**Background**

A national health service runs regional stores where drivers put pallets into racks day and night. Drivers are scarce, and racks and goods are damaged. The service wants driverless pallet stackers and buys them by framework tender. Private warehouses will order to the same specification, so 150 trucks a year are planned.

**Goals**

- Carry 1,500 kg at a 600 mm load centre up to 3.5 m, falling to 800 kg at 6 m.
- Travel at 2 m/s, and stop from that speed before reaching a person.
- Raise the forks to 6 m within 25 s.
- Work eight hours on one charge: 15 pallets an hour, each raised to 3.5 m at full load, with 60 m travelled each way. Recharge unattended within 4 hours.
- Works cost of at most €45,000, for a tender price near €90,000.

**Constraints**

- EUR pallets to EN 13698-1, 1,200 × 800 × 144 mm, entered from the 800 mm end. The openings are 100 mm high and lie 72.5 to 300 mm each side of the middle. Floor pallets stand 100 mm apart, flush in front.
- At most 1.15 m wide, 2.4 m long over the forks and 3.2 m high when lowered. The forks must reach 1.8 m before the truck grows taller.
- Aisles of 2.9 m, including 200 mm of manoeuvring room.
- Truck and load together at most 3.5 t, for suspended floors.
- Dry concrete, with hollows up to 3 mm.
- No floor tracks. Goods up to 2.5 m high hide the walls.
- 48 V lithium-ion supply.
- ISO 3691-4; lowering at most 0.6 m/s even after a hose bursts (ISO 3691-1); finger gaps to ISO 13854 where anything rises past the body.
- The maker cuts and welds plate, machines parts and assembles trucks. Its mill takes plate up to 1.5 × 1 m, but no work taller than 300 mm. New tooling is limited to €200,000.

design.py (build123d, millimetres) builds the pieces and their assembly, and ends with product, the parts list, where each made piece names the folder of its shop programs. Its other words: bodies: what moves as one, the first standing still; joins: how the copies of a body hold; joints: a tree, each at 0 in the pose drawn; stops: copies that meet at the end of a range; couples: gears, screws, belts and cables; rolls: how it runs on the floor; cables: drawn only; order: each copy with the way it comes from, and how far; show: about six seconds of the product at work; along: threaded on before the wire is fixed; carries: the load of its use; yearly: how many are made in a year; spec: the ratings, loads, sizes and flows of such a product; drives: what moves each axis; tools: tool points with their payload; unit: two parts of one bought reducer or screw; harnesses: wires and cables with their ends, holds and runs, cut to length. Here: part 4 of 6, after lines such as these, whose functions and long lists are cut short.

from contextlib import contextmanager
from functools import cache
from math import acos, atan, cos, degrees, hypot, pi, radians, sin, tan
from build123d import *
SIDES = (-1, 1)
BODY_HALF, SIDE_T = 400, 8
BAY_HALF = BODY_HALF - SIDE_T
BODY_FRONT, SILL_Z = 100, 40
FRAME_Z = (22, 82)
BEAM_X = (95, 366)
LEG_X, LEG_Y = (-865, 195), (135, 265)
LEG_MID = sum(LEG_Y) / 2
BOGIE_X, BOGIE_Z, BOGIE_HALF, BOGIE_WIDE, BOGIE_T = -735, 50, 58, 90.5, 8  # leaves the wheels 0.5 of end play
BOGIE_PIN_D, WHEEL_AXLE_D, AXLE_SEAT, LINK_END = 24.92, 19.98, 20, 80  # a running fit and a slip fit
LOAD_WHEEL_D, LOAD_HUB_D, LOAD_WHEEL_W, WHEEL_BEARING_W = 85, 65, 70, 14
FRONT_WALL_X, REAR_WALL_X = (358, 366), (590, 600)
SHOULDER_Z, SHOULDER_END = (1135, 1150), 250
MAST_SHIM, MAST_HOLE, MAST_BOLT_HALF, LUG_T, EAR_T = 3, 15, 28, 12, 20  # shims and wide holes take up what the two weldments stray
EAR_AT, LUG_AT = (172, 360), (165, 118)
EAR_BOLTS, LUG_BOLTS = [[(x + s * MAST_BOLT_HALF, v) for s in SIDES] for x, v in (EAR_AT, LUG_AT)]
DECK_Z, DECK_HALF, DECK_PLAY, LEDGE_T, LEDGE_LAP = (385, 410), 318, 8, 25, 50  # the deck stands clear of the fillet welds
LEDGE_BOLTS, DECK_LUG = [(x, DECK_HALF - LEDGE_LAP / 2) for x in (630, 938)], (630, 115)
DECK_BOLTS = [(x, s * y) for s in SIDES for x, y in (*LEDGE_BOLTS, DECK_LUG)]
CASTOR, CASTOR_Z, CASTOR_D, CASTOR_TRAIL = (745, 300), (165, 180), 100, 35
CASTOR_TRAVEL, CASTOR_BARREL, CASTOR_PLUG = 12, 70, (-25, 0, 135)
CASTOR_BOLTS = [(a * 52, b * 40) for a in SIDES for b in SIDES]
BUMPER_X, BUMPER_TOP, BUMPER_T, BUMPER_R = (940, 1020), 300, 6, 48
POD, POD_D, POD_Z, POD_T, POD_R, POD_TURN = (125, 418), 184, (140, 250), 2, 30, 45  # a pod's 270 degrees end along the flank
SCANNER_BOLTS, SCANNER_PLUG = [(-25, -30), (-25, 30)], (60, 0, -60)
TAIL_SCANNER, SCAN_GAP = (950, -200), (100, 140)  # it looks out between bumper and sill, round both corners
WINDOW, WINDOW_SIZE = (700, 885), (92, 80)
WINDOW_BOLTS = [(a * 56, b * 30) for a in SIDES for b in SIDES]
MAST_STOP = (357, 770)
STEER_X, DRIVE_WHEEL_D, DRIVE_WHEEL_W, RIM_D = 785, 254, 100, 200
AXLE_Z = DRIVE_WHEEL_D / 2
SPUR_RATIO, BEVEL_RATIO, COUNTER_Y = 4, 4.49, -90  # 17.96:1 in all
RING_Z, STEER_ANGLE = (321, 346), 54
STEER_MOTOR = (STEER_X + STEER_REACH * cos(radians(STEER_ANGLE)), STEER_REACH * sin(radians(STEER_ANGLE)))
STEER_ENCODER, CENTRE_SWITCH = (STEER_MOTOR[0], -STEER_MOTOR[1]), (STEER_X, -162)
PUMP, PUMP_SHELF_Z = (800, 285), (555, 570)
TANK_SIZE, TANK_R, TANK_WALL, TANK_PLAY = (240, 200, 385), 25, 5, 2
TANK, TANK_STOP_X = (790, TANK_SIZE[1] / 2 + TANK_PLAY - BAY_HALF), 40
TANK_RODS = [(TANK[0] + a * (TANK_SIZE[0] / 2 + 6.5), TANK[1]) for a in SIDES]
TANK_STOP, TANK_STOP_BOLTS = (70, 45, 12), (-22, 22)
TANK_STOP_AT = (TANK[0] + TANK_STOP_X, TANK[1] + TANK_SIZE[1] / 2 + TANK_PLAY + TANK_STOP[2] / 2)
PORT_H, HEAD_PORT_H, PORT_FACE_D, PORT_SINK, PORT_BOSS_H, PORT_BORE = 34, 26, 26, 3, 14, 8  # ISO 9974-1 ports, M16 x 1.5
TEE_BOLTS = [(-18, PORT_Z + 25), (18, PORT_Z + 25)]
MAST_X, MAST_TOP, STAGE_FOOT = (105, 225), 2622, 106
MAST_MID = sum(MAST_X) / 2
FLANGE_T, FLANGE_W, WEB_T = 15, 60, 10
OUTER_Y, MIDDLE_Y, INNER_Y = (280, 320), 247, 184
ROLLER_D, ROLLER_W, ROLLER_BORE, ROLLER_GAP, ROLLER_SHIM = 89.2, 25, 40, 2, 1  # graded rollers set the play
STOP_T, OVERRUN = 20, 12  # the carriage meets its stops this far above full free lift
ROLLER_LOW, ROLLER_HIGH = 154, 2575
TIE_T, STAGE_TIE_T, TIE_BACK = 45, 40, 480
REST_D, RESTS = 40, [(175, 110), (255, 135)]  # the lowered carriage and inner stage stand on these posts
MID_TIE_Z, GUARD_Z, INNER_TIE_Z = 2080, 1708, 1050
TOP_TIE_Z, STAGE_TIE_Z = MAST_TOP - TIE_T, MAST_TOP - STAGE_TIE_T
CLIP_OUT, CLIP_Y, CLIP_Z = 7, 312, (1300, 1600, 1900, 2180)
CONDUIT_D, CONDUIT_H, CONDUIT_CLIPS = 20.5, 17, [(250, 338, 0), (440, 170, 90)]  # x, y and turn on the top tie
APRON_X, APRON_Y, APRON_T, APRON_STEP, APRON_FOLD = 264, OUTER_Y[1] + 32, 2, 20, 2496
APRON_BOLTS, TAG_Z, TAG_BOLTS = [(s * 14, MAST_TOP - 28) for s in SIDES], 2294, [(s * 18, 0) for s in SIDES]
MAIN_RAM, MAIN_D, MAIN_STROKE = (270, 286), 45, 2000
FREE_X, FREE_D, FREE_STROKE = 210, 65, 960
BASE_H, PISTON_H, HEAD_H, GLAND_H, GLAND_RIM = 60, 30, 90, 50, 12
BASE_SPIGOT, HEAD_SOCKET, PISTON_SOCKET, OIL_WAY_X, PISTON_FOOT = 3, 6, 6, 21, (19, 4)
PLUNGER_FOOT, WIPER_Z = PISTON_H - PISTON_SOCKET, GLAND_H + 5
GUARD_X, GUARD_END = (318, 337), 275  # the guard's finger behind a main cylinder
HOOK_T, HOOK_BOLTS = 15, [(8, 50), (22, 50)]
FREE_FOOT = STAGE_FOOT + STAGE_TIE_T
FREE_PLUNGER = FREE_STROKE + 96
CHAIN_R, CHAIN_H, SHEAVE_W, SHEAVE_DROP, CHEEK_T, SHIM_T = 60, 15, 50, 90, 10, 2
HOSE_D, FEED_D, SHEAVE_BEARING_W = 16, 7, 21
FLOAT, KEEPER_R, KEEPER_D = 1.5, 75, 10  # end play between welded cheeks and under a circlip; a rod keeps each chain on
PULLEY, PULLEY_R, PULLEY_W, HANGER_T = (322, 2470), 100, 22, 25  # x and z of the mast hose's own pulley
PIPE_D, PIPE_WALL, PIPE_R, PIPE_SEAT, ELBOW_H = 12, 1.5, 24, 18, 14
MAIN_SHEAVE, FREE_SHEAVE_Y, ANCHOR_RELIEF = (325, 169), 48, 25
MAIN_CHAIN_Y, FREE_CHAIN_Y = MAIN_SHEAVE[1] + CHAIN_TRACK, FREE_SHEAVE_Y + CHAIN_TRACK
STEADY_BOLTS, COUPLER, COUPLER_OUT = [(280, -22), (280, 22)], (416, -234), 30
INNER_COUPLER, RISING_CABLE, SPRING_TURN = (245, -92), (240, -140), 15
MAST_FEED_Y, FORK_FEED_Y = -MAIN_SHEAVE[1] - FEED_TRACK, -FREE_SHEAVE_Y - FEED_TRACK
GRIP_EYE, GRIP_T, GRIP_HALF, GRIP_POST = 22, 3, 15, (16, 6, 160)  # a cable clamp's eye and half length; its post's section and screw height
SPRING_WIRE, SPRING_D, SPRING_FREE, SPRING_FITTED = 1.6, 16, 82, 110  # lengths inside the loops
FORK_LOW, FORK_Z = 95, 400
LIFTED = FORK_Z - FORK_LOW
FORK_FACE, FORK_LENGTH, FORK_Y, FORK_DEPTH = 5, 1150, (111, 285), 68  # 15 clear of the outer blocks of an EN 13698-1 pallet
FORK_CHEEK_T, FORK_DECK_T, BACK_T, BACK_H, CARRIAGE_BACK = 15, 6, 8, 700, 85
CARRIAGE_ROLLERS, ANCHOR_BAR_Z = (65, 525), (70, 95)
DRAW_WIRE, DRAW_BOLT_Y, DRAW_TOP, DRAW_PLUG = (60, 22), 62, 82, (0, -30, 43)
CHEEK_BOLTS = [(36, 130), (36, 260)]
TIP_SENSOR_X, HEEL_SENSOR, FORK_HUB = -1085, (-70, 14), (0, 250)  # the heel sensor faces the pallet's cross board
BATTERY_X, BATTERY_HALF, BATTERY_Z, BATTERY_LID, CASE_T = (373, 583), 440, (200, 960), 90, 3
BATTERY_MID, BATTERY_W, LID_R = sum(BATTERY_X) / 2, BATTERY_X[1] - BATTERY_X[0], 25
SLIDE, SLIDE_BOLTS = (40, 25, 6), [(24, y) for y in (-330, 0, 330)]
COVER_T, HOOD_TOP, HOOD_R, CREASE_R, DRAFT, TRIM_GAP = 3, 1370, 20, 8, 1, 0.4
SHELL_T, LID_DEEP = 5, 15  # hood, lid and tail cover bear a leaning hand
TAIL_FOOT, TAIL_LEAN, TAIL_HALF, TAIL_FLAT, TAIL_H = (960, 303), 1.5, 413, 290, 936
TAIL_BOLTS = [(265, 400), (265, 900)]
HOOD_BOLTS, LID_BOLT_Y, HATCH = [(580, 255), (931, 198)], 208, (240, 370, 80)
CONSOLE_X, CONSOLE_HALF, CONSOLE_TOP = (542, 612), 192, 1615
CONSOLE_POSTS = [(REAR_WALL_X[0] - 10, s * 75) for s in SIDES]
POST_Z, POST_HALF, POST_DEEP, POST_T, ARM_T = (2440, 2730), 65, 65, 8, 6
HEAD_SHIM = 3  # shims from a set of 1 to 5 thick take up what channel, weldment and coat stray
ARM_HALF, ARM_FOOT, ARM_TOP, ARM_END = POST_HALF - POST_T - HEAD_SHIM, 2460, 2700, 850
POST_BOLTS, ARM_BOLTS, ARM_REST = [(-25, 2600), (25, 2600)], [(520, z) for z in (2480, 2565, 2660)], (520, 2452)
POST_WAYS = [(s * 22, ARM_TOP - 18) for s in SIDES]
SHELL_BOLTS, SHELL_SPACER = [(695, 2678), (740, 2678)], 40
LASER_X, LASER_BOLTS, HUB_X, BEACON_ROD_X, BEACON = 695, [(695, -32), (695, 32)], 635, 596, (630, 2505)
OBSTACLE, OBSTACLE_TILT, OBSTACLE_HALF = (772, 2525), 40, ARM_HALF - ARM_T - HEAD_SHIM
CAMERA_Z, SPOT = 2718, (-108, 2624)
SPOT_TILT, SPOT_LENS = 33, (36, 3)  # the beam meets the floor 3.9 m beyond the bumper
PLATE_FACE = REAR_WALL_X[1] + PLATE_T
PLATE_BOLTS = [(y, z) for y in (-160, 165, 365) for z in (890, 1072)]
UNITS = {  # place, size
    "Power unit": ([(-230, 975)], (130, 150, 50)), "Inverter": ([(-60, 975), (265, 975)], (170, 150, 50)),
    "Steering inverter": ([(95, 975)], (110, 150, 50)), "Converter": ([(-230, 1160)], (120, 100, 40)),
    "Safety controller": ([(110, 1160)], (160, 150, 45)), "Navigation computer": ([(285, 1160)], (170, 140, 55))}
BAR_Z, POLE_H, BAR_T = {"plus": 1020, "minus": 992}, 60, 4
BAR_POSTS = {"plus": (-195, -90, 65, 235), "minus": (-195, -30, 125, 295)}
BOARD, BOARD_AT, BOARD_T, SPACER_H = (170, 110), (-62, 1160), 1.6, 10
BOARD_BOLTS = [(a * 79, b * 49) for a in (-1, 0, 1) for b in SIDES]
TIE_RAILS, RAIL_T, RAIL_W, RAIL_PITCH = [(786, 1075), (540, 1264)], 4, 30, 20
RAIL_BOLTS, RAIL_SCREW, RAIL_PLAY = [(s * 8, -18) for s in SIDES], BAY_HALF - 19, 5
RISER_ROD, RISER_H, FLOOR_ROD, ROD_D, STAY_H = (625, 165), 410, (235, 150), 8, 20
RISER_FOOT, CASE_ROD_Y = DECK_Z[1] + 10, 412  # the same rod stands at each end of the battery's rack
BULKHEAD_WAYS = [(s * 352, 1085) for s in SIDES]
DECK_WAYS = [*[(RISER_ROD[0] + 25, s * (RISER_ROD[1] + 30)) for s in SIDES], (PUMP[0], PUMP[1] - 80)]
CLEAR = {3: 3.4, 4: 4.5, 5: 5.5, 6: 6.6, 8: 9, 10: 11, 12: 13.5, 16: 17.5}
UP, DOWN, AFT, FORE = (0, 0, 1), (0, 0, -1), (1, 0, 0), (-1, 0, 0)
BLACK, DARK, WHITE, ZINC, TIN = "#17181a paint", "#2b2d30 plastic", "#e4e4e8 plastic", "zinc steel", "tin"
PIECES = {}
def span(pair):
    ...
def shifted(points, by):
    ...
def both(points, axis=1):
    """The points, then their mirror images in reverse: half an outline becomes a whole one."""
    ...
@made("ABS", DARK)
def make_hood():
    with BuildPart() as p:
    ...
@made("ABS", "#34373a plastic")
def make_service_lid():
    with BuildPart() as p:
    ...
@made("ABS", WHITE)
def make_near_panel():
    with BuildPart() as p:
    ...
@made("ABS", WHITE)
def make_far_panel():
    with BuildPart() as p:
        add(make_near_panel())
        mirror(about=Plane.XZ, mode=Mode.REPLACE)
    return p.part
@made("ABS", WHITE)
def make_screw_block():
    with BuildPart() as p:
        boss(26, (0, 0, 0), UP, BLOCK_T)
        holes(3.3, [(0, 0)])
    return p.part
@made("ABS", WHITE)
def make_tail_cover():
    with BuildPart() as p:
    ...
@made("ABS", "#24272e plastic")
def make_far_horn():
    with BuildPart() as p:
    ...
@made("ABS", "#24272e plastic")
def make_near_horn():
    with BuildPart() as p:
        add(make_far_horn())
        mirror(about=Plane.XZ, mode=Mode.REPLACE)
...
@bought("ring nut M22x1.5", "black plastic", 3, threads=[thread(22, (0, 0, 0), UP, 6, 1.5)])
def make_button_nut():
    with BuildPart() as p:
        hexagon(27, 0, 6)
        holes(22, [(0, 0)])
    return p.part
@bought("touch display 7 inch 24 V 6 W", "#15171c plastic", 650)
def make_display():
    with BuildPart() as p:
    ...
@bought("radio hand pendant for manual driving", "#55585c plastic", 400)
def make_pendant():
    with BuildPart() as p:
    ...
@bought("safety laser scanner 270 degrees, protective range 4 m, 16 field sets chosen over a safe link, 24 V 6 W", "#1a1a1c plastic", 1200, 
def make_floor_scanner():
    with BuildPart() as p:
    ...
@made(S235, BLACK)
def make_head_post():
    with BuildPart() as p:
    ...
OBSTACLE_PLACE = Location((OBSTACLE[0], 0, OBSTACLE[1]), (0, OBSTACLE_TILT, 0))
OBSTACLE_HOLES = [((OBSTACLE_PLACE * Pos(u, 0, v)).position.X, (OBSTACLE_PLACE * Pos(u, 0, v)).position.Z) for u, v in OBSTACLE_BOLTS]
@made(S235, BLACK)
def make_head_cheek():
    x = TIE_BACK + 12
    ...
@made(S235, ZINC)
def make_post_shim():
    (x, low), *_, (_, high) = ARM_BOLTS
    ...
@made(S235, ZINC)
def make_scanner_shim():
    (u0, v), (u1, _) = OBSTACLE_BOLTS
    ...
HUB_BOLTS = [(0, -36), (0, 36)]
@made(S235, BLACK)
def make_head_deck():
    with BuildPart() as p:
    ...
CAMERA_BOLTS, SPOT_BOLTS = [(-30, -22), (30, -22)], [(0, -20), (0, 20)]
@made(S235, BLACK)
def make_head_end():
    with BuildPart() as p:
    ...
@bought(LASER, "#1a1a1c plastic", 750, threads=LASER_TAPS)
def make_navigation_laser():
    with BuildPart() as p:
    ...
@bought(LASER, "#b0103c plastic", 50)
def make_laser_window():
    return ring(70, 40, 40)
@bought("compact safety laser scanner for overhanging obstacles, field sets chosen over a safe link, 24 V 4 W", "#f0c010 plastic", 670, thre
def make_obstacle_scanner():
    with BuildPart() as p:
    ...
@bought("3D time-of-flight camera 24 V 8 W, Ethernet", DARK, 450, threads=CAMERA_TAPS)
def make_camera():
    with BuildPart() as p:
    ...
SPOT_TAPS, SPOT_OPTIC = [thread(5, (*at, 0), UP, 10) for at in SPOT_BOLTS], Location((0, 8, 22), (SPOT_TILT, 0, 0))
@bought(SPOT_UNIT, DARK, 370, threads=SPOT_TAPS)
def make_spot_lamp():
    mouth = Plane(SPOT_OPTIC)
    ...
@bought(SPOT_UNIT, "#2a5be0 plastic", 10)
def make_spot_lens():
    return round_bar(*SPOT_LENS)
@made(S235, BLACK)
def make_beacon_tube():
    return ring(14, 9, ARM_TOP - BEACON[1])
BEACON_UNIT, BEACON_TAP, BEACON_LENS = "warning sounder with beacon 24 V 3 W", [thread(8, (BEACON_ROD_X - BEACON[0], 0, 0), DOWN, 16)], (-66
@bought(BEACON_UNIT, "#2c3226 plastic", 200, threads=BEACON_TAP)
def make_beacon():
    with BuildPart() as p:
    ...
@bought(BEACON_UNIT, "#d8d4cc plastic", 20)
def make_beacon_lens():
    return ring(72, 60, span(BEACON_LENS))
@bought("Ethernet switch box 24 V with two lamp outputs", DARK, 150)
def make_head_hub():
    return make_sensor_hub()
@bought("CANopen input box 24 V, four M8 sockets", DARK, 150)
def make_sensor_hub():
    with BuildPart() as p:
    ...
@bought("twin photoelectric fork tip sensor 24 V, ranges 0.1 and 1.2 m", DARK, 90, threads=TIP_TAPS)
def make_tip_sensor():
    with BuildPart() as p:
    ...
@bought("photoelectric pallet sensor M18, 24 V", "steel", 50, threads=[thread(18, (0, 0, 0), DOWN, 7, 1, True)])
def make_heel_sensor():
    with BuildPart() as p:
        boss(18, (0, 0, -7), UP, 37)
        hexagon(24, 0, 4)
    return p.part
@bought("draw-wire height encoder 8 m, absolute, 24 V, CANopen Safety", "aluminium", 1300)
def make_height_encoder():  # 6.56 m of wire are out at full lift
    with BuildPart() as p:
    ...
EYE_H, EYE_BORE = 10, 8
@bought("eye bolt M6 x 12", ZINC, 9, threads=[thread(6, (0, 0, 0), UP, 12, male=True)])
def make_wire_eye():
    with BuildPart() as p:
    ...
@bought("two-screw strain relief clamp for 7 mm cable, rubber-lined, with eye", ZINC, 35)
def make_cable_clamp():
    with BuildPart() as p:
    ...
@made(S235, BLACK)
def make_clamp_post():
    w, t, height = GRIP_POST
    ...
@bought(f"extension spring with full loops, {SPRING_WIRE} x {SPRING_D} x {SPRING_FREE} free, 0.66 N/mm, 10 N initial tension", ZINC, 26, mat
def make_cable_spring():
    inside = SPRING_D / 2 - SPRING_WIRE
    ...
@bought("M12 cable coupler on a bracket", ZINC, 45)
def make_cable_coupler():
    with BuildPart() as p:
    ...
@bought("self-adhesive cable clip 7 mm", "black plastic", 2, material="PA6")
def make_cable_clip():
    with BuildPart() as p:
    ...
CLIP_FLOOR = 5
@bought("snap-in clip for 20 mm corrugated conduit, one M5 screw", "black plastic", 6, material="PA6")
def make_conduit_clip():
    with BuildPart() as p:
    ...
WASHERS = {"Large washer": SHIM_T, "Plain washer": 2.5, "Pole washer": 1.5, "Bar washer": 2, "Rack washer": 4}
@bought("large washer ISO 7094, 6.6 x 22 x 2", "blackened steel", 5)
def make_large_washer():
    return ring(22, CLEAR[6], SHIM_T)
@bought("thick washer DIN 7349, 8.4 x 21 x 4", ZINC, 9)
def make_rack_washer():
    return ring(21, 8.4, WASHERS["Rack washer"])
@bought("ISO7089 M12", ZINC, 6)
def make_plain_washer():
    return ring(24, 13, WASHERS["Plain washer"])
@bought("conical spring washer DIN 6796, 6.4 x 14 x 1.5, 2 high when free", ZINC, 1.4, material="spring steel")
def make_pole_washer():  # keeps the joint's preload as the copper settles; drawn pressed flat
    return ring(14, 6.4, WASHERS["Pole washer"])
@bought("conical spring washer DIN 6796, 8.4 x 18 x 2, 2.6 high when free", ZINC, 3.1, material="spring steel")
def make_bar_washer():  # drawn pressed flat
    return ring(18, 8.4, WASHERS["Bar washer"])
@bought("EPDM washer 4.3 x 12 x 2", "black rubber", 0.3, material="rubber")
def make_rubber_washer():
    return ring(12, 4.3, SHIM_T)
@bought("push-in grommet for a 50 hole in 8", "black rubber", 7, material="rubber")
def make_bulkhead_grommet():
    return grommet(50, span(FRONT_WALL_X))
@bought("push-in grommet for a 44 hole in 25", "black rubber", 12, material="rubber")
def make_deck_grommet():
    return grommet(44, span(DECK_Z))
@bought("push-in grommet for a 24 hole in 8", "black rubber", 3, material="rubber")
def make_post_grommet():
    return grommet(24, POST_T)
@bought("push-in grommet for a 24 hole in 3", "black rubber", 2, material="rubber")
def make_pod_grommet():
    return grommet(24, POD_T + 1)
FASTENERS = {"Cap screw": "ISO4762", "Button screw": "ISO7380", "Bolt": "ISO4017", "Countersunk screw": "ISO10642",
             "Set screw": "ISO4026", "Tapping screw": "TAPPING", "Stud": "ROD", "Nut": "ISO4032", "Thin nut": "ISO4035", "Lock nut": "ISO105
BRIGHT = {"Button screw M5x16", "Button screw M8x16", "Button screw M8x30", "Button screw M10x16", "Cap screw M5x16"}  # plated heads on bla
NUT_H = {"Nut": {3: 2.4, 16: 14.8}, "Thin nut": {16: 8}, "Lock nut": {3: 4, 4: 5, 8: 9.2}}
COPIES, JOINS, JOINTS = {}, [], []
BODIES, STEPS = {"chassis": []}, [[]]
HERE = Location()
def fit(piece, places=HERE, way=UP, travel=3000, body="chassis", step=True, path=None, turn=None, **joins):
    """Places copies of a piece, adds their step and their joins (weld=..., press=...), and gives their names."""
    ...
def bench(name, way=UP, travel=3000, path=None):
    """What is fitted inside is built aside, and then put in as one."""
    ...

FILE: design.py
def fasten(kind, d, length, frame, points, z=0, out=1, body="chassis", singly=False, washer=None):
    """Screws or nuts at points of a frame, bearing at height z, with their heads toward out along its z."""
    size = (f"{d:g}" if kind == "Tapping screw" else f"M{d}") + (f"x{length:g}" if length else "")
    standard = f"{FASTENERS[kind]} {size}"
    PIECES.setdefault(f"{kind} {size}", {"bought": f"{standard} zinc plated", "finish": ZINC} if f"{kind} {size}" in BRIGHT else {"bought": standard})
    places = [frame * Pos(u, v, z) * Rot(0 if out > 0 else 180, 0, 0) for u, v in points]
    if washer:
        fit(washer, places, heading(places[0]), 30, body)
        places = [place * Pos(0, 0, WASHERS[washer]) for place in places]
    for batch in places if singly else [places]:
        fit(f"{kind} {size}", batch, heading(places[0]), (length or 1.5 * d) + 15, body)


def spot(frame, *at):
    return [round(c, 3) for c in (frame * Pos(*at)).position]


def heading(frame, way=UP):
    return [round(c, 5) + 0 for c in (frame * Pos(*way)).position - frame.position]


def place_of(copy):
    piece, _, number = copy.rpartition("-")
    return COPIES[piece][int(number) - 1]


def lengthwise(s, y, t=0):
    """For a plate drawn in side view that lies from y to y + t on side s."""
    return Location(Plane.XZ.offset(y if s < 0 else -y - t))


def crosswise(x, s=1, t=0):
    """For a plate drawn as seen from the tail that lies from x to x + t; s = -1 turns it over to the near side."""
    return Location(Plane.YZ.offset(x)) * (HERE if s > 0 else Pos(0, 0, t) * Rot(0, 180, 0))


def flat(z, s=1, t=0):
    """For a plate drawn in plan that lies from z to z + t; s = -1 turns it over to the near side."""
    return Pos(0, 0, z) if s > 0 else Pos(0, 0, z + t) * Rot(180, 0, 0)


def axial(at, way):
    return Location(Plane(at, z_dir=way))


def hinge(name, on, at, axis, **more):
    JOINTS.append({"name": name, "type": "hinge", "on": on, "moves": name, "at": list(at), "axis": list(axis), **more})
    return name


def slide(name, on, moves, at, low, high, **more):
    JOINTS.append({"name": name, "type": "slide", "on": on, "moves": moves, "at": list(at), "axis": UP, "range": [low, high], **more})


def bearings(kind, hub, frame, width, deep, shaft_body, body):
    """A bearing in each end of a wheel, pressed in by its outer ring."""
    for z, way in ((0, DOWN), (width - deep, UP)):
        fit(f"{kind} bearing outer", frame * Pos(0, 0, z), heading(frame, way), 60, body, press=hub)
        fit(f"{kind} bearing inner", frame * Pos(0, 0, z), body=shaft_body, step=False)


def button(piece, frame, wall, ring_t=0, path=None):
    """A 22 mm switch through a wall, with its nut behind."""
    if ring_t:
        fit("Stop ring", frame, heading(frame), 20)
    fit(piece, frame * Pos(0, 0, ring_t), heading(frame), 30)
    fit("Button nut", frame * Pos(0, 0, -wall - 6), heading(frame, DOWN), 18, path=path)


SIDE = {-1: "near", 1: "far"}
ACROSS = (0, 1, 0)
TAIL = Location((TAIL_FOOT[0], 0, TAIL_FOOT[1]), (0, -TAIL_LEAN, 0))
BUMPER = Location(Plane((BUMPER_X[1], 0, 0), ACROSS, FORE))
PODS = {s: Pos(POD[0], s * POD[1], POD_Z[1]) * Rot(0, 0, -s * POD_TURN) for s in SIDES}

# The chassis is MIG welded and then powder coated.
beam = fit("Mast beam", flat(FRAME_Z[0]))
fit("Rest post", [Pos(x, s * y, FRAME_Z[1]) for x, y in RESTS for s in SIDES], weld=beam)
fit("Support leg", [Pos(0, s * LEG_MID, FRAME_Z[0]) for s in SIDES], weld=beam)
fit("Mast lug", [lengthwise(s, OUTER_Y[1] + MAST_SHIM, LUG_T) for s in SIDES], weld=beam)
front_wall = fit("Front bulkhead", crosswise(FRONT_WALL_X[0]), weld=beam)
side_plates = {s: fit("Side plate", lengthwise(s, BAY_HALF, SIDE_T), (0, s, 0), weld=[beam, front_wall]) for s in SIDES}
walls = list(side_plates.values())
floor = fit("Battery floor", flat(BATTERY_Z[0] - SLIDE[2] - 10), weld=front_wall)
rear_wall = fit("Rear bulkhead", crosswise(REAR_WALL_X[0]), weld=[floor, *walls])
for s in SIDES:
    fit("Castor shelf", Pos(CASTOR[0], s * CASTOR[1]) * flat(CASTOR_Z[0], s, span(CASTOR_Z)), weld=[rear_wall, side_plates[s]])
    front = fit("Front plate", crosswise(BODY_FRONT, s, BUMPER_T), weld=side_plates[s])
    fit("Shoulder plate", flat(SHOULDER_Z[0], s, span(SHOULDER_Z)), weld=[front, side_plates[s]])
    fit("Pod bracket", PODS[s], (0, s, 0), weld=[front, side_plates[s]])
    fit("Pod foot", Pos(POD[0], s * POD[1]) * flat(FRAME_Z[1] - 10, s, 10), (0, s, 0), weld=beam)
for s in SIDES:
    fit("Deck ledge", flat(DECK_Z[0] - LEDGE_T, s, LEDGE_T), weld=[rear_wall, side_plates[s]])
    fit("Deck lug", Pos(DECK_LUG[0], s * DECK_LUG[1], DECK_Z[0] - LEDGE_T), weld=rear_wall)
fit("Pump shelf", flat(PUMP_SHELF_Z[0]), weld=[rear_wall, side_plates[1]])
for s in SIDES:
    stays = fit("Rod stay", [flat(RISER_FOOT + z) * lengthwise(s, RISER_ROD[1] - RAIL_T / 2, RAIL_T) for z in (STAY_H, RISER_H)], AFT, weld=rear_wall)
    fit("Riser rod", Pos(RISER_ROD[0], s * RISER_ROD[1], RISER_FOOT), AFT, weld=stays)
fit("Floor rod", [axial((FRONT_WALL_X[0], s * FLOOR_ROD[0], FLOOR_ROD[1]), AFT) for s in SIDES], FORE, weld=[front_wall, rear_wall])
bumper = fit("Bumper", flat((SCAN_GAP[1] + BUMPER_TOP) / 2) * BUMPER, AFT, weld=walls)
fit("Bumper sill", flat((SILL_Z + SCAN_GAP[0]) / 2) * BUMPER, AFT, weld=walls)
fit("Bumper ledge", flat(BUMPER_TOP - BUMPER_T), DOWN, weld=bumper)  # in stitches, so that the bumper stays straight
for s in SIDES:
    for y, z in TAIL_BOLTS:
        tab = fit("Tail tab", TAIL * Pos(0, 0, z) * crosswise(-SIDE_T, s, SIDE_T), AFT, weld=side_plates[s])
        fit("Tail boss", TAIL * axial((0, s * y, z), AFT), AFT, weld=tab)
    for (x, y), carrier in zip(HOOD_BOLTS, (rear_wall, tab)):
        fit("Hood post", Pos(x, s * y, HOOD_TOP - SHELL_T - HOOD_POST), weld=carrier)
fit("Console post", [Pos(*at, CONSOLE_TOP - COVER_T - CONSOLE_POST) for at in CONSOLE_POSTS], weld=rear_wall)
fit("Bulkhead grommet", [axial((FRONT_WALL_X[0], *at), FORE) for at in BULKHEAD_WAYS], path=[[-40, 0, 0], [0, 0, 3000]], snap=front_wall)
with bench("drive deck", path=[[0, 0, 3], [3000, 0, 0]]):
    deck = fit("Drive deck", flat(DECK_Z[0]))
    fit("Tank stop", Pos(*TANK_STOP_AT, DECK_Z[1]) * lengthwise(1, -TANK_STOP[2] / 2, TANK_STOP[2]))
    fasten("Cap screw", 6, 35, HERE, TANK_STOP_HOLES, DECK_Z[0], -1)
fasten("Bolt", 12, 50, HERE, DECK_BOLTS, DECK_Z[1], washer="Plain washer")
fit("Deck grommet", [Pos(*at, DECK_Z[1]) for at in DECK_WAYS], path=[[0, 0, 80], [3000, 0, 0]], snap=deck)

# Tandem load wheels in rocking bogies, and castors
WHEELS = [["traction", "Drive tyre-1"]]
for s in SIDES:
    middle = Pos(BOGIE_X, s * LEG_MID, LOAD_WHEEL_D / 2) * Rot(90, 0, 0)
    bogie = hinge(f"{SIDE[s]} bogie", "chassis", (BOGIE_X, s * LEG_MID, BOGIE_Z), ACROSS, range=[-5, 5], holds_by="load")  # an uneven floor rocks it
    with bench(bogie):
        fit("Bogie link", middle * Pos(0, 0, -BOGIE_WIDE / 2), body=bogie)
        fit("Wheel axle", [middle * Pos(a * BOGIE_HALF, 0, -BOGIE_WIDE / 2) for a in SIDES], heading(middle), 150, bogie)
        for a, end in zip(SIDES, ("front", "rear")):
            frame = middle * Pos(a * BOGIE_HALF, 0, -LOAD_WHEEL_W / 2)
            wheel = hinge(f"{SIDE[s]} {end} load wheel", bogie, spot(frame, 0, 0, LOAD_WHEEL_W / 2), ACROSS)
            fit("Wheel shim", frame * Pos(0, 0, -SHIM_T), heading(frame), 150, bogie)
            with bench(wheel, heading(frame), 150):
                hub = fit("Load hub", frame, body=wheel)
                WHEELS.append([wheel, fit("Load tyre", frame, body=wheel, step=False)])
                fit("Wheel spacer", frame * Pos(0, 0, WHEEL_BEARING_W), heading(frame), 100, bogie)
                bearings("Wheel", hub, frame, LOAD_WHEEL_W, WHEEL_BEARING_W, bogie, wheel)
            fit("Wheel shim", frame * Pos(0, 0, LOAD_WHEEL_W), heading(frame), 150, bogie)
        fit("Bogie link", middle * Pos(0, 0, BOGIE_WIDE / 2 - BOGIE_T), heading(middle), 150, bogie)
        for a in SIDES:
            fasten("Set screw", 4, 10, middle * crosswise(0), both([(0, (BOGIE_WIDE - BOGIE_T) / 2)]), a * (BOGIE_HALF + WHEEL_AXLE_D / 2 + 10), a, bogie)
    fit("Bogie shim", [axial((BOGIE_X, s * LEG_MID + a * (BOGIE_WIDE / 2 + 0.25), BOGIE_Z), (0, a, 0)) for a in SIDES])
    fit("Bogie pin", axial((BOGIE_X, s * LEG_Y[0], BOGIE_Z), (0, s, 0)), (0, s, 0), 200)
    fasten("Set screw", 8, 16, Pos(BOGIE_X, s * LEG_MID), both([(0, span(LEG_Y) / 2 - 9)]), BOGIE_Z + 12.46 + 16)
    frame = Pos(CASTOR[0], s * CASTOR[1], CASTOR_Z[0])
    axle = (CASTOR[0] + CASTOR_TRAIL, s * CASTOR[1], CASTOR_D / 2)
    ram = f"{SIDE[s]} castor ram"
    slide(f"{SIDE[s]} castor spring", "chassis", ram, frame.position, 0, CASTOR_TRAVEL, holds_by="load")  # the floor pushes it up
    swivel = hinge(f"{SIDE[s]} castor", ram, frame.position, UP)
    wheel = hinge(f"{SIDE[s]} castor wheel", swivel, axle, ACROSS)
    fit("Castor plate", frame, DOWN)
    fit("Castor ram", frame, body=ram, step=False)
    fit("Castor fork", frame, body=swivel, step=False)
    WHEELS.append([wheel, fit("Castor wheel", axial(axle, ACROSS), body=wheel, step=False)])
    fasten("Cap screw", 10, 20, frame, CASTOR_BOLTS, -8, -1)

# Drive unit: motor, spur stage, countershaft, bevel stage, axle, wheel; gearmotor, pinion, ring gear, gearbox case
PIVOT, WHEEL = Pos(STEER_X, 0), Pos(STEER_X, 0, AXLE_Z) * Rot(-90, 0, 0)
hinge("steering", "chassis", (STEER_X, 0, RING_Z[1] + 20), UP, range=[-90, 90])
hinge("traction", "steering", WHEEL.position, ACROSS)
hinge("countershaft", "steering", (STEER_X, COUNTER_Y, 240), UP)
hinge("traction rotor", "chassis", (STEER_X, 0, DECK_Z[1]), UP)
hinge("steering pinion", "chassis", (*STEER_MOTOR, DECK_Z[1]), UP)
hinge("encoder pinion", "chassis", (*STEER_ENCODER, DECK_Z[1]), UP)
with bench("drive unit", DOWN):
    case = fit("Gearbox case", PIVOT, body="steering")
    fit("Gearbox axle", PIVOT, body="traction", step=False)
    fit("Gearbox countershaft", PIVOT * Pos(0, COUNTER_Y), body="countershaft", step=False)
    fit("Input seal", PIVOT * flat(NECK_TOP - INPUT_SEAL[2]), body="steering", press=case)
    fit("Drive rim", WHEEL, ACROSS, body="traction")
    fit("Drive tyre", WHEEL, body="traction", step=False)
    fasten("Bolt", 12, 35, WHEEL, WHEEL_BOLTS, 8, body="traction")
    fit("Ring gear", PIVOT * flat(RING_Z[0]), body="steering")
    fit("Slewing inner", PIVOT, body="steering")
    fit("Slewing outer", PIVOT, step=False)
    fasten("Cap screw", 10, 60, PIVOT, RING_BOLTS, RING_Z[1] + 20, body="steering")
fasten("Cap screw", 10, 45, PIVOT, SLEW_BOLTS, DECK_Z[1])
GEARMOTOR, MESHED = Pos(*STEER_MOTOR, DECK_Z[1]), Rot(0, 0, STEER_ANGLE)
with bench("steering motor"):
    fit("Steering motor", GEARMOTOR)
    fit("Steering shaft", GEARMOTOR * MESHED, body="steering pinion", step=False)
    fit("Steering pinion", Pos(*STEER_MOTOR, PINION_Z) * MESHED, DOWN, 100, "steering pinion")
    fasten("Button screw", 6, 16, HERE, [STEER_MOTOR], PINION_Z, -1, "steering pinion", washer="Large washer")
fasten("Cap screw", 8, 25, GEARMOTOR, STEER_BOLTS, 10)
GUARD = Pos(*STEER_MOTOR, DECK_Z[0]) * MESHED
fit("Pinion guard", GUARD, path=[[0, 0, -75], [-10, 0, 0], [0, 0, -3000]])
fit("Guard sleeve", [GUARD * Pos(*at, -GUARD_T) for at in GUARD_BOLTS], DOWN, 20)
fasten("Button screw", 8, 12, GUARD, GUARD_BOLTS, -GUARD_T, -1)
fit("Centre switch", Pos(*CENTRE_SWITCH, DECK_Z[1]), travel=120)
fit("Angle encoder", Pos(*STEER_ENCODER, DECK_Z[1]), travel=150)
fit("Encoder pinion", Pos(*STEER_ENCODER, DECK_Z[1]) * Rot(0, 0, -STEER_ANGLE), body="encoder pinion", step=False)
fasten("Cap screw", 6, 16, Pos(*STEER_ENCODER, DECK_Z[1]), ANGLE_BOLTS, 6)

# Pump, valve block and tank
PUMP_PLACE, TANK_PLACE = Pos(*PUMP, PUMP_SHELF_Z[1]), Pos(*TANK, DECK_Z[1])
fit("Pump unit", PUMP_PLACE, path=[[0, 0, 200], [-30, 0, 0], [0, 0, 3000]])
fasten("Cap screw", 10, 25, PUMP_PLACE, PUMP_BOLTS, 12, singly=True)
fit("Suction elbow", PUMP_PLACE * Pos(PUMP_INLET) * Rot(0, -90, 0), path=[[-25, 0, 0], [0, -250, 0], [0, 0, 3000]])
fit("Valve block", PUMP_PLACE, path=[[-62, -5, 0], [0, -200, 0], [0, 0, 3000]])
fasten("Cap screw", 8, 70, PUMP_PLACE * lengthwise(-1, 100), VALVE_BOLTS)
for s, carrier in zip(SIDES, (side_plates[-1], "Tank stop-1")):
    fit("Tank pad", TANK_PLACE * Pos(TANK_STOP_X, 0, TANK_R + 10) * lengthwise(s, TANK_SIZE[1] / 2, TANK_PLAY), glue=carrier)
with bench("oil tank"):
    tank = fit("Oil tank", TANK_PLACE)
    for piece, at in zip(("Suction barb", "Return barb"), TANK_PORTS):
        fit(piece, TANK_PLACE * axial(at, ACROSS), ACROSS, weld=tank)
    fit("Filler cap", TANK_PLACE * Pos(TANK_FILLER), snap=tank)
fasten("Stud", 8, 420, HERE, TANK_RODS, DECK_Z[1] + 405)
fit("Stud sleeve", [Pos(*at, DECK_Z[1]) for at in TANK_RODS])
with bench("tank bar", travel=60):
    bar = fit("Tank bar", TANK_PLACE * flat(TANK_SIZE[2] + TANK_PLAY))
    fit("Tank pad", TANK_PLACE * flat(TANK_SIZE[2]), DOWN, glue=bar)
fasten("Lock nut", 8, 0, place_of(bar) * Pos(-TANK[0], -TANK[1]), TANK_RODS, BUMPER_T)

# Traction motor and brake
MOTOR = PIVOT * flat(DECK_Z[1])
with bench("traction motor"):
    fit("Traction stator", MOTOR)
    rotor = fit("Traction rotor", MOTOR, body="traction rotor", step=False)
    fit("Gearbox pinion", PIVOT, DOWN, 100, "traction rotor")
    fasten("Cap screw", 8, 25, PIVOT, [(0, 0)], PINION_SEAT_Z, -1, "traction rotor")
fasten("Cap screw", 8, 30, MOTOR, MOTOR_BOLTS, 12, singly=True)
fit("Brake magnet", MOTOR * flat(MOTOR_H), travel=100)
fit("Brake disc", MOTOR * flat(MOTOR_H), body="traction rotor", step=False, press=rotor)  # only its hub is pressed on
fasten("Cap screw", 6, 65, MOTOR, BRAKE_BOLTS, MOTOR_H + BRAKE_H)
fit("Speed encoder", MOTOR * flat(MOTOR_H + BRAKE_H), travel=100)
fit("Encoder hub", MOTOR * flat(MOTOR_H + BRAKE_H + 2), body="traction rotor", step=False, clamp=rotor)
fasten("Cap screw", 4, 10, MOTOR, SPEED_BOLTS, MOTOR_H + BRAKE_H + 2)
fasten("Cap screw", 3, 12, place_of("Encoder hub-1") * axial(CLAMP_SCREW, (0, -1, 0)), [(0, 0)], body="traction rotor")

# Controller plate, side fittings and tie rails
FACE = crosswise(PLATE_FACE)
with bench("controller plate"):
    fit("Controller plate", crosswise(REAR_WALL_X[1]))
    for name, (places, _) in UNITS.items():
        for at in places:
            fit(name, FACE * Pos(*at), AFT)
            fasten("Cap screw", 5, 12, FACE * Pos(*at), unit_bolts(name), 5)
    for pole, z in BAR_Z.items():
        fit(f"{pole.capitalize()} bar", FACE * Pos(0, z, POLE_H), AFT)
        fasten("Bolt", 8, 20, FACE, [(y, z) for y in BAR_POSTS[pole]], POLE_H + BAR_T, washer="Bar washer")
    fit("Board spacer", [FACE * Pos(*at) for at in shifted(BOARD_BOLTS, BOARD_AT)], AFT)
    fit("Interface board", FACE * Pos(*BOARD_AT, SPACER_H), AFT)
    fasten("Cap screw", 3, 6, FACE * Pos(*BOARD_AT), BOARD_BOLTS, SPACER_H + BOARD_T)
fasten("Cap screw", 6, 16, FACE, PLATE_BOLTS)
for s, piece in zip(SIDES, ("Charging plate", "Fan")):
    frame = Location(Plane((WINDOW[0], s * BAY_HALF, WINDOW[1]), AFT, (0, -s, 0)))
    fit(piece, frame, path=[[0, -s * 8, 0], [0, 0, 100], [3000, 0, 0]])
    fasten("Cap screw", 5, 12, frame, WINDOW_BOLTS, 5)
    button("Stop button", axial((BODY_FRONT, s * MAST_STOP[0], MAST_STOP[1]), FORE), BUMPER_T, 1.5, [[170, 0, 0], [0, 0, 3000]])
for (x, z), out in zip(TIE_RAILS, (AFT, UP)):
    frame = Location(Plane((x, 0, z), ACROSS, out))
    for s in SIDES:
        fit("Rail angle", frame * Location(Plane((s * BAY_HALF, 0, 0), (-s, 0, 0), (0, -s, 0))), path=[[0, -s * 20, 0], [0, 0, 3000]])
        fasten("Button screw", 4, 12, frame * crosswise(s * BODY_HALF), RAIL_BOLTS, 0, s)
    fit("Tie rail", frame, out)
    fasten("Cap screw", 5, 10, frame, both([(RAIL_SCREW, 0)], 0), RAIL_T)

# Tee and height encoder, under the mast
fit("Tee block", crosswise(FRONT_WALL_X[1]), DOWN)
fasten("Cap screw", 6, 45, crosswise(FRONT_WALL_X[1]), TEE_BOLTS, 38)
ENCODER = Pos(BEAM_X[0], 0, sum(FRAME_Z) / 2)
fit("Height encoder", ENCODER, FORE)
fasten("Cap screw", 6, 16, ENCODER * crosswise(-5), both([(DRAW_BOLT_Y, 0)], 0), 0, -1)

# The mast. The free-lift ram raises the carriage by chains, 2:1; then the main rams raise the middle stage, whose chains raise the inner one.
RAM_UP = LIFTED / 2
slide("main lift", "chassis", "middle stage", (MAST_MID, 0, STAGE_FOOT), 0, MAIN_STROKE, after={"free lift": FREE_STROKE - RAM_UP})
slide("inner lift", "middle stage", "inner stage", (MAST_MID, 0, STAGE_FOOT), 0, MAIN_STROKE)
slide("free lift", "inner stage", "free ram", (FREE_X, 0, FREE_FOOT), -RAM_UP, FREE_STROKE - RAM_UP)
slide("fork lift", "inner stage", "carriage", (MAST_MID, 0, FORK_Z), -LIFTED, 2 * FREE_STROKE - LIFTED + OVERRUN)  # it overruns only on slack chains


def stub(s, y, z, out, body, carrier):
    """Welds a roller stub on side s, pointing outward (1) or inward (-1), and gives the roller's place."""
    frame = axial((MAST_MID, s * y, z), (0, s * out, 0))
    name = fit("Stage stub", frame, heading(frame), 15, body, weld=carrier)
    return name, frame * Pos(0, 0, STUB_H), f"{SIDE[s]} {'lower' if z < 600 else 'upper'}"


def rollers(stubs, body):
    for name, frame, which in stubs:
        roller = hinge(f"{'outer stage' if body == 'chassis' else body} {which} roller", body, spot(frame, 0, 0, ROLLER_W / 2), ACROSS)
        fit("Roller shim", frame * flat(-ROLLER_SHIM), heading(frame), 60, body)
        fit("Roller inner", frame, heading(frame), 60, body, press=name)
        fit("Mast roller", frame, body=roller, step=False)
        fit("Thrust pad", frame * flat(THRUST_FLOOR - STUB_H), heading(frame), 60, body, press=name)


def stage(y, body, ties, stub_places):
    """A moving stage: two uprights with their stubs, joined by ties."""
    stubs, uprights = [], []
    for s in SIDES:
        with bench(f"{body} {SIDE[s]} upright", FORE):
            uprights.append(fit("Stage upright", Pos(MAST_MID, s * y), body=body))
            stubs += [stub(s, y + out * WEB_T / 2, z, out, body, uprights[-1]) for z, out in stub_places]
            if body == "inner stage":
                fit("Carriage stop", Pos(MAST_MID, 0) * flat(MAST_TOP - STOP_T, s, STOP_T), body=body, weld=uprights[-1])
        if s < 0:
            names = [fit(piece, flat(z), AFT, body=body) for piece, z in ties]
    JOINS.extend([name, upright, "weld"] for name in names for upright in uprights)
    return stubs


def cylinder(size, label, frame, stroke, body, ram):
    """A plunger cylinder standing on frame."""
    gland = frame * flat(BASE_H + PISTON_H + stroke)
    head = gland * flat(GLAND_H - HEAD_H)
    base = fit(f"{size} base", frame, body=body)
    tube = fit(f"{size} tube", frame * flat(BASE_H - BASE_SPIGOT), body=body, weld=base)
    if size == "Free":
        fit("Cylinder lug", flat(INNER_TIE_Z + STAGE_TIE_T), AFT, body=body, weld=tube)
    r, out = (MAIN_D if size == "Main" else FREE_D) / 2 - PORT_SINK, heading(frame, AFT)
    seat = head * Location(Plane((r + 12.5, 0, HEAD_PORT_H), UP, AFT))
    fit("Port boss", seat, out, body=body, weld=fit(f"{size} head", head, body=body, weld=tube))
    foot = frame * flat(BASE_H + RAM_UP * (size == "Free"))
    with bench(f"{label} plunger"):
        fit(f"{size} plunger", foot * flat(PLUNGER_FOOT), body=ram)
        fit(f"{size} piston", foot, DOWN, body=ram)
        fasten("Bolt", 16, 50, foot, [(0, 0)], 0, -1, ram)
    with bench(f"{label} gland"):
        fit(f"{size} gland", gland, body=body)
        for piece, z in (("gland ring", 11.4), ("seal", 32), ("wiper", WIPER_Z)):
            fit(f"{size} {piece}", gland * flat(z), UP if piece == "wiper" else DOWN, 70, body)
    fit("Transfer coupling" if size == "Free" else "Oil coupling", frame * axial((r + 10, 0, PORT_H), AFT), out, body=body)
    fit("Bleed plug" if size == "Free" else "Head banjo", seat * flat(PORT_BOSS_H), out, body=body)


def sheave(name, frame, on, way):
    body = hinge(name, on, spot(frame, 0, 0, SHEAVE_W / 2), ACROSS)
    with bench(name, way, 300):
        bearings("Sheave", fit("Sheave", frame, body=body), frame, SHEAVE_W, SHEAVE_BEARING_W, on, body)


def anchors(x, y, z, grip, body):
    """A pair of chain anchors through a plate whose top is at z; a nut on each face sets and locks the chain's length."""
    for at in both([(x, y)]):
        with bench(f"anchor {len(COPIES.get('Chain anchor', [])) + 1}", UP, 70):
            fit("Chain anchor", Pos(*at, z), body=body)
            fasten("Thin nut", 16, 0, HERE, [at], z + NUT_H["Thin nut"][16], -1, body)
    fasten("Nut", 16, 0, HERE, both([(x, y)]), z - grip, -1, body)


def hose_anchor(which, fitting, at, turn, body, facing=0):
    """Screws a fitting into its hose arm, and gives its name and the place of the arm's foot."""
    top = Pos(at) * flat(-ELBOW_H)
    foot = top * flat(-HOSE_ARMS[which][1]) * Rot(0, 0, turn)
    fit(f"{which} hose arm", foot * lengthwise(1, -HOSE_ARM_T / 2, HOSE_ARM_T), body=body)
    return fit(fitting, top * Rot(0, 0, facing), travel=30, body=body), foot


def fixed_clamp(post, body):
    """Screws a cable clamp to its post."""
    frame = place_of(post) * Pos(-GRIP_EYE, -(GRIP_T + GRIP_POST[1]) / 2, GRIP_POST[2])
    name = fit("Cable clamp", frame, travel=40, body=body)
    fasten("Cap screw", 6, 12, frame * lengthwise(-1, GRIP_T / 2), [(GRIP_EYE, 0)], body=body)
    return name


def clamp_post(at, turn, tie, body):
    """Welds a post on a tie, beside the cable that stands plumb over at."""
    return fit("Clamp post", Pos(at) * Rot(0, 0, turn) * Pos(GRIP_EYE, (GRIP_T + GRIP_POST[1]) / 2), travel=60, body=body, weld=tie)


def sprung_clamp(at, turn, body):
    """An eye, a spring and the clamp that it pulls down, for the cable that stands plumb over at."""
    frame = Pos(at) * Rot(0, 0, turn) * Pos(GRIP_EYE, 0)
    eye = fit("Wire eye", frame * Rot(180, 0, 0), travel=30, body=body)
    hook = frame * flat(EYE_H + EYE_BORE / 2 - 0.4)
    clamp = fit("Cable clamp", hook * Pos(-GRIP_EYE, 0, SPRING_FITTED + CLEAR[6] / 2 - 0.25), travel=40, body=body)
    STEPS[-1].append({"put": [], "in_place": "opened"})
    fit("Cable spring", hook, body=body, step=False, linked=[eye, clamp])
    return clamp


CARRIAGE = flat(FORK_Z)
CROSSHEAD_Z = FREE_FOOT + BASE_H + PLUNGER_FOOT + RAM_UP + FREE_PLUNGER
FREE_SHEAVE_Z, MAIN_SHEAVE_Z = CROSSHEAD_Z + 15 + SHEAVE_DROP, STAGE_TIE_Z - SHEAVE_DROP
HOSE_WHEEL = flat(PULLEY[1]) * crosswise(PULLEY[0] - PULLEY_W / 2)

with bench("mast"):
    with bench("inner stage"):
        stubs = stage(INNER_Y, "inner stage", [("Inner foot tie", STAGE_FOOT), ("Inner mid tie", INNER_TIE_Z), ("Inner top tie", STAGE_TIE_Z)], [(ROLLER_LOW, 1)])
        posts = [clamp_post((*RISING_CABLE, FREE_FOOT), 0, "Inner foot tie-1", "inner stage"),
                 clamp_post((FREE_X + CHAIN_R, FORK_FEED_Y, INNER_TIE_Z + STAGE_TIE_T), -90, "Inner mid tie-1", "inner stage")]
        rollers(stubs, "inner stage")
    with bench("free-lift cylinder", FORE):
        cylinder("Free", "free", Pos(FREE_X, 0, FREE_FOOT), FREE_STROKE, "inner stage", "free ram")
        with bench("crosshead"):
            seat = fit("Crosshead plate", Pos(FREE_X, 0, CROSSHEAD_Z), body="free ram")
            cheeks = fit("Crosshead cheek", [Pos(FREE_X, 0, FREE_SHEAVE_Z) * Rot(0, 180, 0) * lengthwise(s, FREE_SHEAVE_Y - SHIM_T - CHEEK_T, CHEEK_T) for s in SIDES], body="free ram", weld=seat)
            fit("Free keeper", axial((FREE_X, -FREE_SHEAVE_Y - SHEAVE_W, FREE_SHEAVE_Z + KEEPER_R), ACROSS), ACROSS, body="free ram", weld=cheeks)
        fasten("Bolt", 16, 40, Pos(FREE_X, 0), [(0, 0)], CROSSHEAD_Z + 15, body="free ram")
        axle = axial((FREE_X, -AXLE_GRIP / 2, FREE_SHEAVE_Z), ACROSS)
        for s in SIDES:
            frame = axial((FREE_X, s * FREE_SHEAVE_Y, FREE_SHEAVE_Z), (0, s, 0))
            fit("Sheave shim", frame * flat(-SHIM_T), (0, s, 0), body="free ram")
            sheave(f"{SIDE[s]} free sheave", frame, "free ram", (0, s, 0))
            fit("Sheave shim", frame * flat(SHEAVE_W), (0, s, 0), body="free ram")
        pin = fit("Crosshead axle", axle, (0, -1, 0), body="free ram")
        fit("Circlip", axle * flat(AXLE_GRIP + 0.05), ACROSS, 30, "free ram", snap=pin)
    fasten("Bolt", 10, 50, Pos(FREE_X, 0), [(0, 0)], STAGE_FOOT, -1, "inner stage")
    fasten("Bolt", 10, 30, HERE, STEADY_BOLTS, INNER_TIE_Z + STAGE_TIE_T + CHEEK_T, body="inner stage")
    anchors(FREE_X + CHAIN_R, FREE_CHAIN_Y, INNER_TIE_Z + STAGE_TIE_T, STAGE_TIE_T, "inner stage")
    foot_clamp, mid_clamp = [fixed_clamp(post, "inner stage") for post in posts]
    fit("Cable coupler", Pos(*INNER_COUPLER, INNER_TIE_Z + STAGE_TIE_T), travel=60, body="inner stage")
    fasten("Cap screw", 6, 12, HERE, [INNER_COUPLER], INNER_TIE_Z + STAGE_TIE_T + 3, body="inner stage")
    anchors(MAIN_SHEAVE[0] - CHAIN_R, MAIN_CHAIN_Y, FREE_FOOT, STAGE_TIE_T, "inner stage")
    stage_tensioner = sprung_clamp((MAIN_SHEAVE[0] - CHAIN_R, MAST_FEED_Y, FREE_FOOT), SPRING_TURN, "inner stage")
    with bench("carriage", DOWN):
        back, stubs, cheeks = fit("Back plate", CARRIAGE * crosswise(FORK_FACE), body="carriage"), [], []
        for s in SIDES:
            inner = fit("Inner cheek", CARRIAGE * lengthwise(s, FORK_Y[0], FORK_CHEEK_T), DOWN, body="carriage", weld=back)
            stubs += [stub(s, FORK_Y[0] + FORK_CHEEK_T, FORK_Z + z, 1, "carriage", inner) for z in CARRIAGE_ROLLERS]
            blade = fit("Fork deck", Pos(0, s * sum(FORK_Y) / 2, FORK_Z - FORK_DECK_T), (0, s, 0), body="carriage", weld=inner)
            outer = fit("Outer cheek", CARRIAGE * lengthwise(s, FORK_Y[1] - FORK_CHEEK_T, FORK_CHEEK_T), (0, s, 0), body="carriage", weld=[back, blade])
            cheeks += [inner, outer]
        fit("Anchor bar", CARRIAGE * flat(ANCHOR_BAR_Z[0]), body="carriage", weld=cheeks[::2])
        fit("Carriage cap", CARRIAGE * flat(BACK_H), body="carriage", weld=[back, *cheeks])
        rollers(stubs, "carriage")
        anchors(FREE_X - CHAIN_R, FREE_CHAIN_Y, FORK_Z + ANCHOR_BAR_Z[1], span(ANCHOR_BAR_Z), "carriage")
        fork_tensioner = sprung_clamp((FREE_X - CHAIN_R, FORK_FEED_Y, FORK_Z + ANCHOR_BAR_Z[1]), 0, "carriage")
        for s in SIDES:
            fasten("Button screw", 10, 16, CARRIAGE * lengthwise(s, FORK_Y[1]), CHEEK_BOLTS, 0, -s, "carriage")
            frame = Pos(TIP_SENSOR_X, s * sum(FORK_Y) / 2, FORK_Z - FORK_DECK_T)
            fit("Tip sensor", frame, DOWN, body="carriage")
            fasten("Countersunk screw", 4, 12, frame, both([(0, 22)]), FORK_DECK_T - 0.12, body="carriage")
        draw_eye = fit("Wire eye", CARRIAGE * Pos(*DRAW_WIRE, BACK_H), DOWN, body="carriage")
        fit("Heel sensor", CARRIAGE * crosswise(BACK_REAR) * Pos(*HEEL_SENSOR), AFT, 20, "carriage")
        frame = CARRIAGE * crosswise(BACK_REAR) * Pos(*FORK_HUB)
        fit("Sensor hub", frame, AFT, body="carriage")
        fasten("Cap screw", 5, 12, frame, HUB_BOLTS, 5, body="carriage")
    with bench("middle stage"):
        stubs = stage(MIDDLE_Y, "middle stage", [("Middle foot tie", STAGE_FOOT), ("Middle top tie", STAGE_TIE_Z)], [(ROLLER_LOW, 1), (ROLLER_HIGH, -1)])
        for s in SIDES:
            cheeks = fit("Sheave cheek", [Pos(MAIN_SHEAVE[0], 0, MAIN_SHEAVE_Z) * lengthwise(s, MAIN_SHEAVE[1] + y, CHEEK_T) for y in (-CHEEK_OUT, SHEAVE_W + CHEEK_OUT - CHEEK_T)],
                         AFT, body="middle stage", weld="Middle top tie-1")
            fit("Main keeper", axial((MAIN_SHEAVE[0], s * (MAIN_SHEAVE[1] - CHEEK_OUT), MAIN_SHEAVE_Z + KEEPER_R), (0, s, 0)), (0, s, 0), body="middle stage", weld=cheeks)
            fit("Tie gusset", Pos(MAST_X[1], 0, STAGE_TIE_Z) * lengthwise(s, MIDDLE_Y - WEB_T / 2, WEB_T), (0, s, 0), body="middle stage",
                weld=["Middle top tie-1", f"Stage upright-{3 + (s > 0)}"])
        fit("Pulley hanger", HOSE_WHEEL * flat(PULLEY_W + SHIM_T), AFT, body="middle stage", weld="Middle top tie-1")
        rollers(stubs, "middle stage")
    with bench("outer stage"):
        stubs = []
        for s in SIDES:
            upright = fit("Outer upright", Pos(MAST_MID, s * OUTER_Y[1]) * Rot(0, 0, 180 * (s > 0)), FORE)
            if s < 0:
                ties = [fit("Outer mid tie", flat(MID_TIE_Z), AFT), fit("Outer top tie", flat(TOP_TIE_Z), AFT)]
            JOINS += [[tie, upright, "weld"] for tie in ties]
            stubs.append(stub(s, OUTER_Y[1] - FLANGE_T, ROLLER_HIGH, -1, "chassis", upright))
            fit("Cylinder guard", flat(GUARD_Z, s, TIE_T), (0, s, 0), weld=upright)
            fit("Mast ear", flat(SHOULDER_Z[1] + MAST_SHIM, s, EAR_T), (0, s, 0), weld=upright)
        post = clamp_post((MAIN_SHEAVE[0] + CHAIN_R, MAST_FEED_Y, MID_TIE_Z + TIE_T), 0, ties[0], "chassis")
        rollers(stubs, "chassis")
    anchors(MAIN_SHEAVE[0] + CHAIN_R, MAIN_CHAIN_Y, MID_TIE_Z + TIE_T, TIE_T, "chassis")
    for s in SIDES:
        frame = axial((MAIN_SHEAVE[0], s * MAIN_SHEAVE[1], MAIN_SHEAVE_Z), (0, s, 0))
        sheave(f"{SIDE[s]} main sheave", frame, "middle stage", AFT)
        fit("Sheave shim", [frame * flat(-SHIM_T), frame * flat(SHEAVE_W)], AFT, body="middle stage")
        pin = fit("Sheave pin", frame * flat((SHEAVE_W - PIN_GRIP) / 2), (0, -s, 0), 100, "middle stage")
        fit("Circlip", place_of(pin) * flat(PIN_GRIP + 0.05), (0, s, 0), 30, "middle stage", snap=pin)
        with bench(f"{SIDE[s]} main cylinder", DOWN):
            cylinder("Main", f"{SIDE[s]} main", Pos(MAIN_RAM[0], s * MAIN_RAM[1], FRAME_Z[1]), MAIN_STROKE, "chassis", "middle stage")
            last = STEPS[-1].pop()
        STEPS[-1].append({**last, "travel": 25})
        frame = Pos(MAIN_RAM[0], s * MAIN_RAM[1]) * flat(GUARD_Z + TIE_T, s, HOOK_T)
        fit("Cylinder hook", frame * Pos(0, 0, HOOK_T) * Rot(0, 180, 0), (0, s, 0), turn={"at": spot(frame, 0, 0, 0), "axis": list(UP), "angle": -s * 68})
        fit("Cylinder hook", frame, AFT)
        fasten("Cap screw", 6, 25, frame, both(HOOK_BOLTS, 0), HOOK_T * (s > 0), s)
    fasten("Bolt", 16, 65, HERE, both([MAIN_RAM]), MAST_TOP, body="middle stage")
    with bench("hose pulley", path=[[-36, 0, 0], [0, 0, -190], [3000, 0, 0]]):
        pin = fit("Pulley pin", HOSE_WHEEL * flat(-SHIM_T - FLOAT / 2), body="middle stage")
        fit("Sheave shim", HOSE_WHEEL * flat(-SHIM_T), AFT, body="middle stage")
        fit("Hose pulley", HOSE_WHEEL, AFT, body=hinge("hose pulley", "middle stage", (PULLEY[0], 0, PULLEY[1]), AFT))
        fit("Sheave shim", HOSE_WHEEL * flat(PULLEY_W), AFT, body="middle stage")
    fit("Circlip", place_of(pin) * flat(PULLEY_GRIP + 0.05), AFT, 30, "middle stage", snap=pin)
    tube = fit("Free pipe", HERE, AFT, 20, "inner stage", crimp="Transfer coupling-1")  # cutting rings bite each pipe's ends
    with bench("lower hose anchor", (0, -1, 0), 20):
        elbow, foot = hose_anchor("Lower", "Hose elbow", LOWER_ANCHOR, 180, "inner stage", 90)
    JOINS.append([elbow, tube, "crimp"])
    fasten("Cap screw", 8, 30, foot, hose_arm_bolts("Lower"), HOSE_ARM_H, body="inner stage")
    with bench("upper hose anchor", path=[[0, 0, 80], [3000, 0, 0]]):
        tee, foot = hose_anchor("Upper", "Hose tee", UPPER_ANCHOR, 0, "chassis")
        for k, (s, piece) in enumerate(zip(SIDES, ("Cross pipe", "Transfer pipe")), 1):
            fit(piece, HERE, (0, s, 0), 20, crimp=[tee, f"Head banjo-{k}"])
    fasten("Cap screw", 8, 30, foot, hose_arm_bolts("Upper"), HOSE_ARM_H)
    top_clamp = fixed_clamp(post, "chassis")
fasten("Bolt", 10, 70, HERE, both([MAIN_RAM]), FRAME_Z[0], -1)
for s in SIDES:
    fit("Mast shim", Pos(EAR_AT[0], s * EAR_AT[1]) * flat(SHOULDER_Z[1], s, MAST_SHIM), (0, s, 0))
    fit("Mast shim", lengthwise(s, OUTER_Y[1], MAST_SHIM) * Pos(*LUG_AT), FORE)
    fasten("Bolt", 12, 30, lengthwise(s, OUTER_Y[1] + MAST_SHIM + LUG_T), LUG_BOLTS, 0, -s, washer="Plain washer")
fasten("Bolt", 12, 40, HERE, both(EAR_BOLTS), SHOULDER_Z[1] + MAST_SHIM + EAR_T, washer="Plain washer")

# Floor scanners
for s in SIDES:
    with bench(f"{SIDE[s]} pod", (0, s, 0)):
        cap = fit("Pod hood", PODS[s] * Rot(180, 0, 0))
        fit("Floor scanner", PODS[s] * flat(-POD_T), DOWN)
        fit("Pod grommet", PODS[s] * axial((POD_D / 2, 0, SCANNER_PLUG[2] - POD_T), AFT), heading(PODS[s], AFT), snap=cap)
    fasten("Button screw", 6, 20, PODS[s], SCANNER_BOLTS, SIDE_T)
with bench("tail scanner", DOWN):
    frame = Pos(*TAIL_SCANNER, POD_Z[1])
    fit("Floor scanner", frame * Rot(0, 0, 180))
    fit("Scanner angle", Location(Plane((BUMPER_X[1] - BUMPER_T, TAIL_SCANNER[1], POD_Z[1]), FORE, ACROSS)))
    fasten("Button screw", 6, 16, frame * Rot(0, 0, 180), SCANNER_BOLTS, 6)
fasten("Button screw", 6, 12, crosswise(BUMPER_X[1]), [(TAIL_SCANNER[1] + v, POD_Z[1] + 22) for _, v in SCANNER_BOLTS])

# Sensor head, and the clips that lead its cables up the mast
CLIPS = {s: fit("Cable clip", [Pos(MAST_X[1], s * CLIP_Y, z) for z in CLIP_Z], (0, s, 0), 25, glue=f"Outer upright-{1 + (s > 0)}") for s in SIDES}
FEED_CLIPS = [fit("Cable clip", Pos(at) * Rot(0, 0, turn), travel=60, glue=carrier) for at, turn, carrier in (
    ((FRONT_WALL_X[0], -300, 1300), 180, front_wall), ((GUARD_X[1], -GUARD_END - 9, GUARD_Z + 20), 0, "Cylinder guard-1"))]
fit("Cable coupler", Pos(*COUPLER, MID_TIE_Z + TIE_T), travel=60)
fasten("Cap screw", 6, 12, HERE, [COUPLER], MID_TIE_Z + TIE_T + 3)
post = fit("Head post", Pos(TIE_BACK, 0) * Rot(0, 0, -90), AFT)
fit("Post grommet", [axial((TIE_BACK, *at), FORE) for at in POST_WAYS], FORE, snap=post)
fasten("Bolt", 10, 25, crosswise(TIE_BACK + POST_T), POST_BOLTS)
for s in SIDES:
    fasten("Button screw", 5, 16, lengthwise(s, POST_HALF), [ARM_REST], 0, -s)
END = crosswise(ARM_END + ARM_T)
with bench("sensor head", AFT):
    head_deck = fit("Head deck", flat(ARM_TOP))
    cheeks = fit("Head cheek", [lengthwise(s, ARM_HALF - ARM_T, ARM_T) for s in SIDES], DOWN, weld=head_deck)
    fit("Head end", crosswise(ARM_END), AFT, weld=[head_deck, *cheeks])
    fit("Navigation laser", Pos(LASER_X, 0, ARM_TOP + ARM_T))
    fit("Laser window", Pos(LASER_X, 0, ARM_TOP + ARM_T + 92), step=False)
    fasten("Cap screw", 5, 12, HERE, LASER_BOLTS, ARM_TOP, -1)
    fit("Head hub", Pos(HUB_X, 0, ARM_TOP) * Rot(180, 0, 0), DOWN)
    fasten("Cap screw", 5, 10, Pos(HUB_X, 0), HUB_BOLTS, ARM_TOP - 5, -1)
    fit("Camera", END * Pos(0, CAMERA_Z), AFT)
    fit("Spot lamp", END * Pos(*SPOT), AFT)
    fit("Spot lens", END * Pos(*SPOT) * SPOT_OPTIC * flat(-SPOT_LENS[1]), step=False)
    fasten("Cap screw", 5, 12, END, shifted(CAMERA_BOLTS, (0, CAMERA_Z - 10)) + shifted(SPOT_BOLTS, SPOT), -ARM_T, -1)
    fit("Obstacle scanner", OBSTACLE_PLACE, DOWN)
    for s in SIDES:
        fit("Scanner shim", OBSTACLE_PLACE * lengthwise(s, OBSTACLE_HALF, HEAD_SHIM), DOWN)
        fasten("Cap screw", 5, 16, lengthwise(s, ARM_HALF), OBSTACLE_HOLES, 0, -s)
    fasten("Stud", 8, 225, Pos(BEACON_ROD_X, 0), [(0, 0)], BEACON[1] - 12 + 225)
    fasten("Lock nut", 8, 0, Pos(BEACON_ROD_X, 0), [(0, 0)], ARM_TOP + ARM_T)
    fit("Beacon tube", Pos(BEACON_ROD_X, 0, BEACON[1]), DOWN)
    fit("Beacon", Pos(BEACON[0], 0, BEACON[1]), DOWN)
    fit("Beacon lens", Pos(BEACON[0], 0, BEACON[1] + BEACON_LENS[0]), step=False)
for s in SIDES:
    fit("Post shim", lengthwise(s, ARM_HALF, HEAD_SHIM))
    fasten("Button screw", 8, 30, lengthwise(s, POST_HALF), ARM_BOLTS, 0, -s)
    fasten("Lock nut", 8, 0, lengthwise(s, ARM_HALF - ARM_T), ARM_BOLTS, 0, s, singly=True)
    frame = Location(Plane((APRON_X, s * APRON_Y, 0), (-s, 0, 0), (0, s, 0)))
    with bench(f"{SIDE[s]} apron", (0, s, 0)):
        fit("Ram apron", frame)
        fit("Mast tag", frame * Pos(0, TAG_Z, APRON_STEP + APRON_T), (0, s, 0))
        fasten("Button screw", 4, 12, frame * Pos(0, TAG_Z), TAG_BOLTS, APRON_STEP + 2 * APRON_T)
        fasten("Lock nut", 4, 0, frame * Pos(0, TAG_Z), TAG_BOLTS, APRON_STEP, -1)
    fasten("Button screw", 10, 16, frame, APRON_BOLTS, APRON_T)
    fit("Conduit clip", [Pos(x, s * y, MAST_TOP) * Rot(0, 0, -s * turn) for x, y, turn in CONDUIT_CLIPS])
    fasten("Countersunk screw", 5, 12, HERE, [(x, s * y) for x, y, _ in CONDUIT_CLIPS], MAST_TOP + CLIP_FLOOR)
    fit("Shell spacer", [axial((x, s * ARM_HALF, z), (0, s, 0)) for x, z in SHELL_BOLTS], (0, s, 0))
fit("Head shell")
for s in SIDES:
    fasten("Button screw", 5, 12, lengthwise(s, ARM_HALF + SHELL_SPACER + COVER_T + 0.6), SHELL_BOLTS, 0, -s)  # drawn before they pull the curved wall flat

# Battery: two tiers of eight cells in series. The rack is built, wired and tested in the open, and then hoisted into the welded case by its lid posts.
# The pack is unplugged through the near slot, and slides out at the far side.
CASE = Pos(BATTERY_MID, 0)
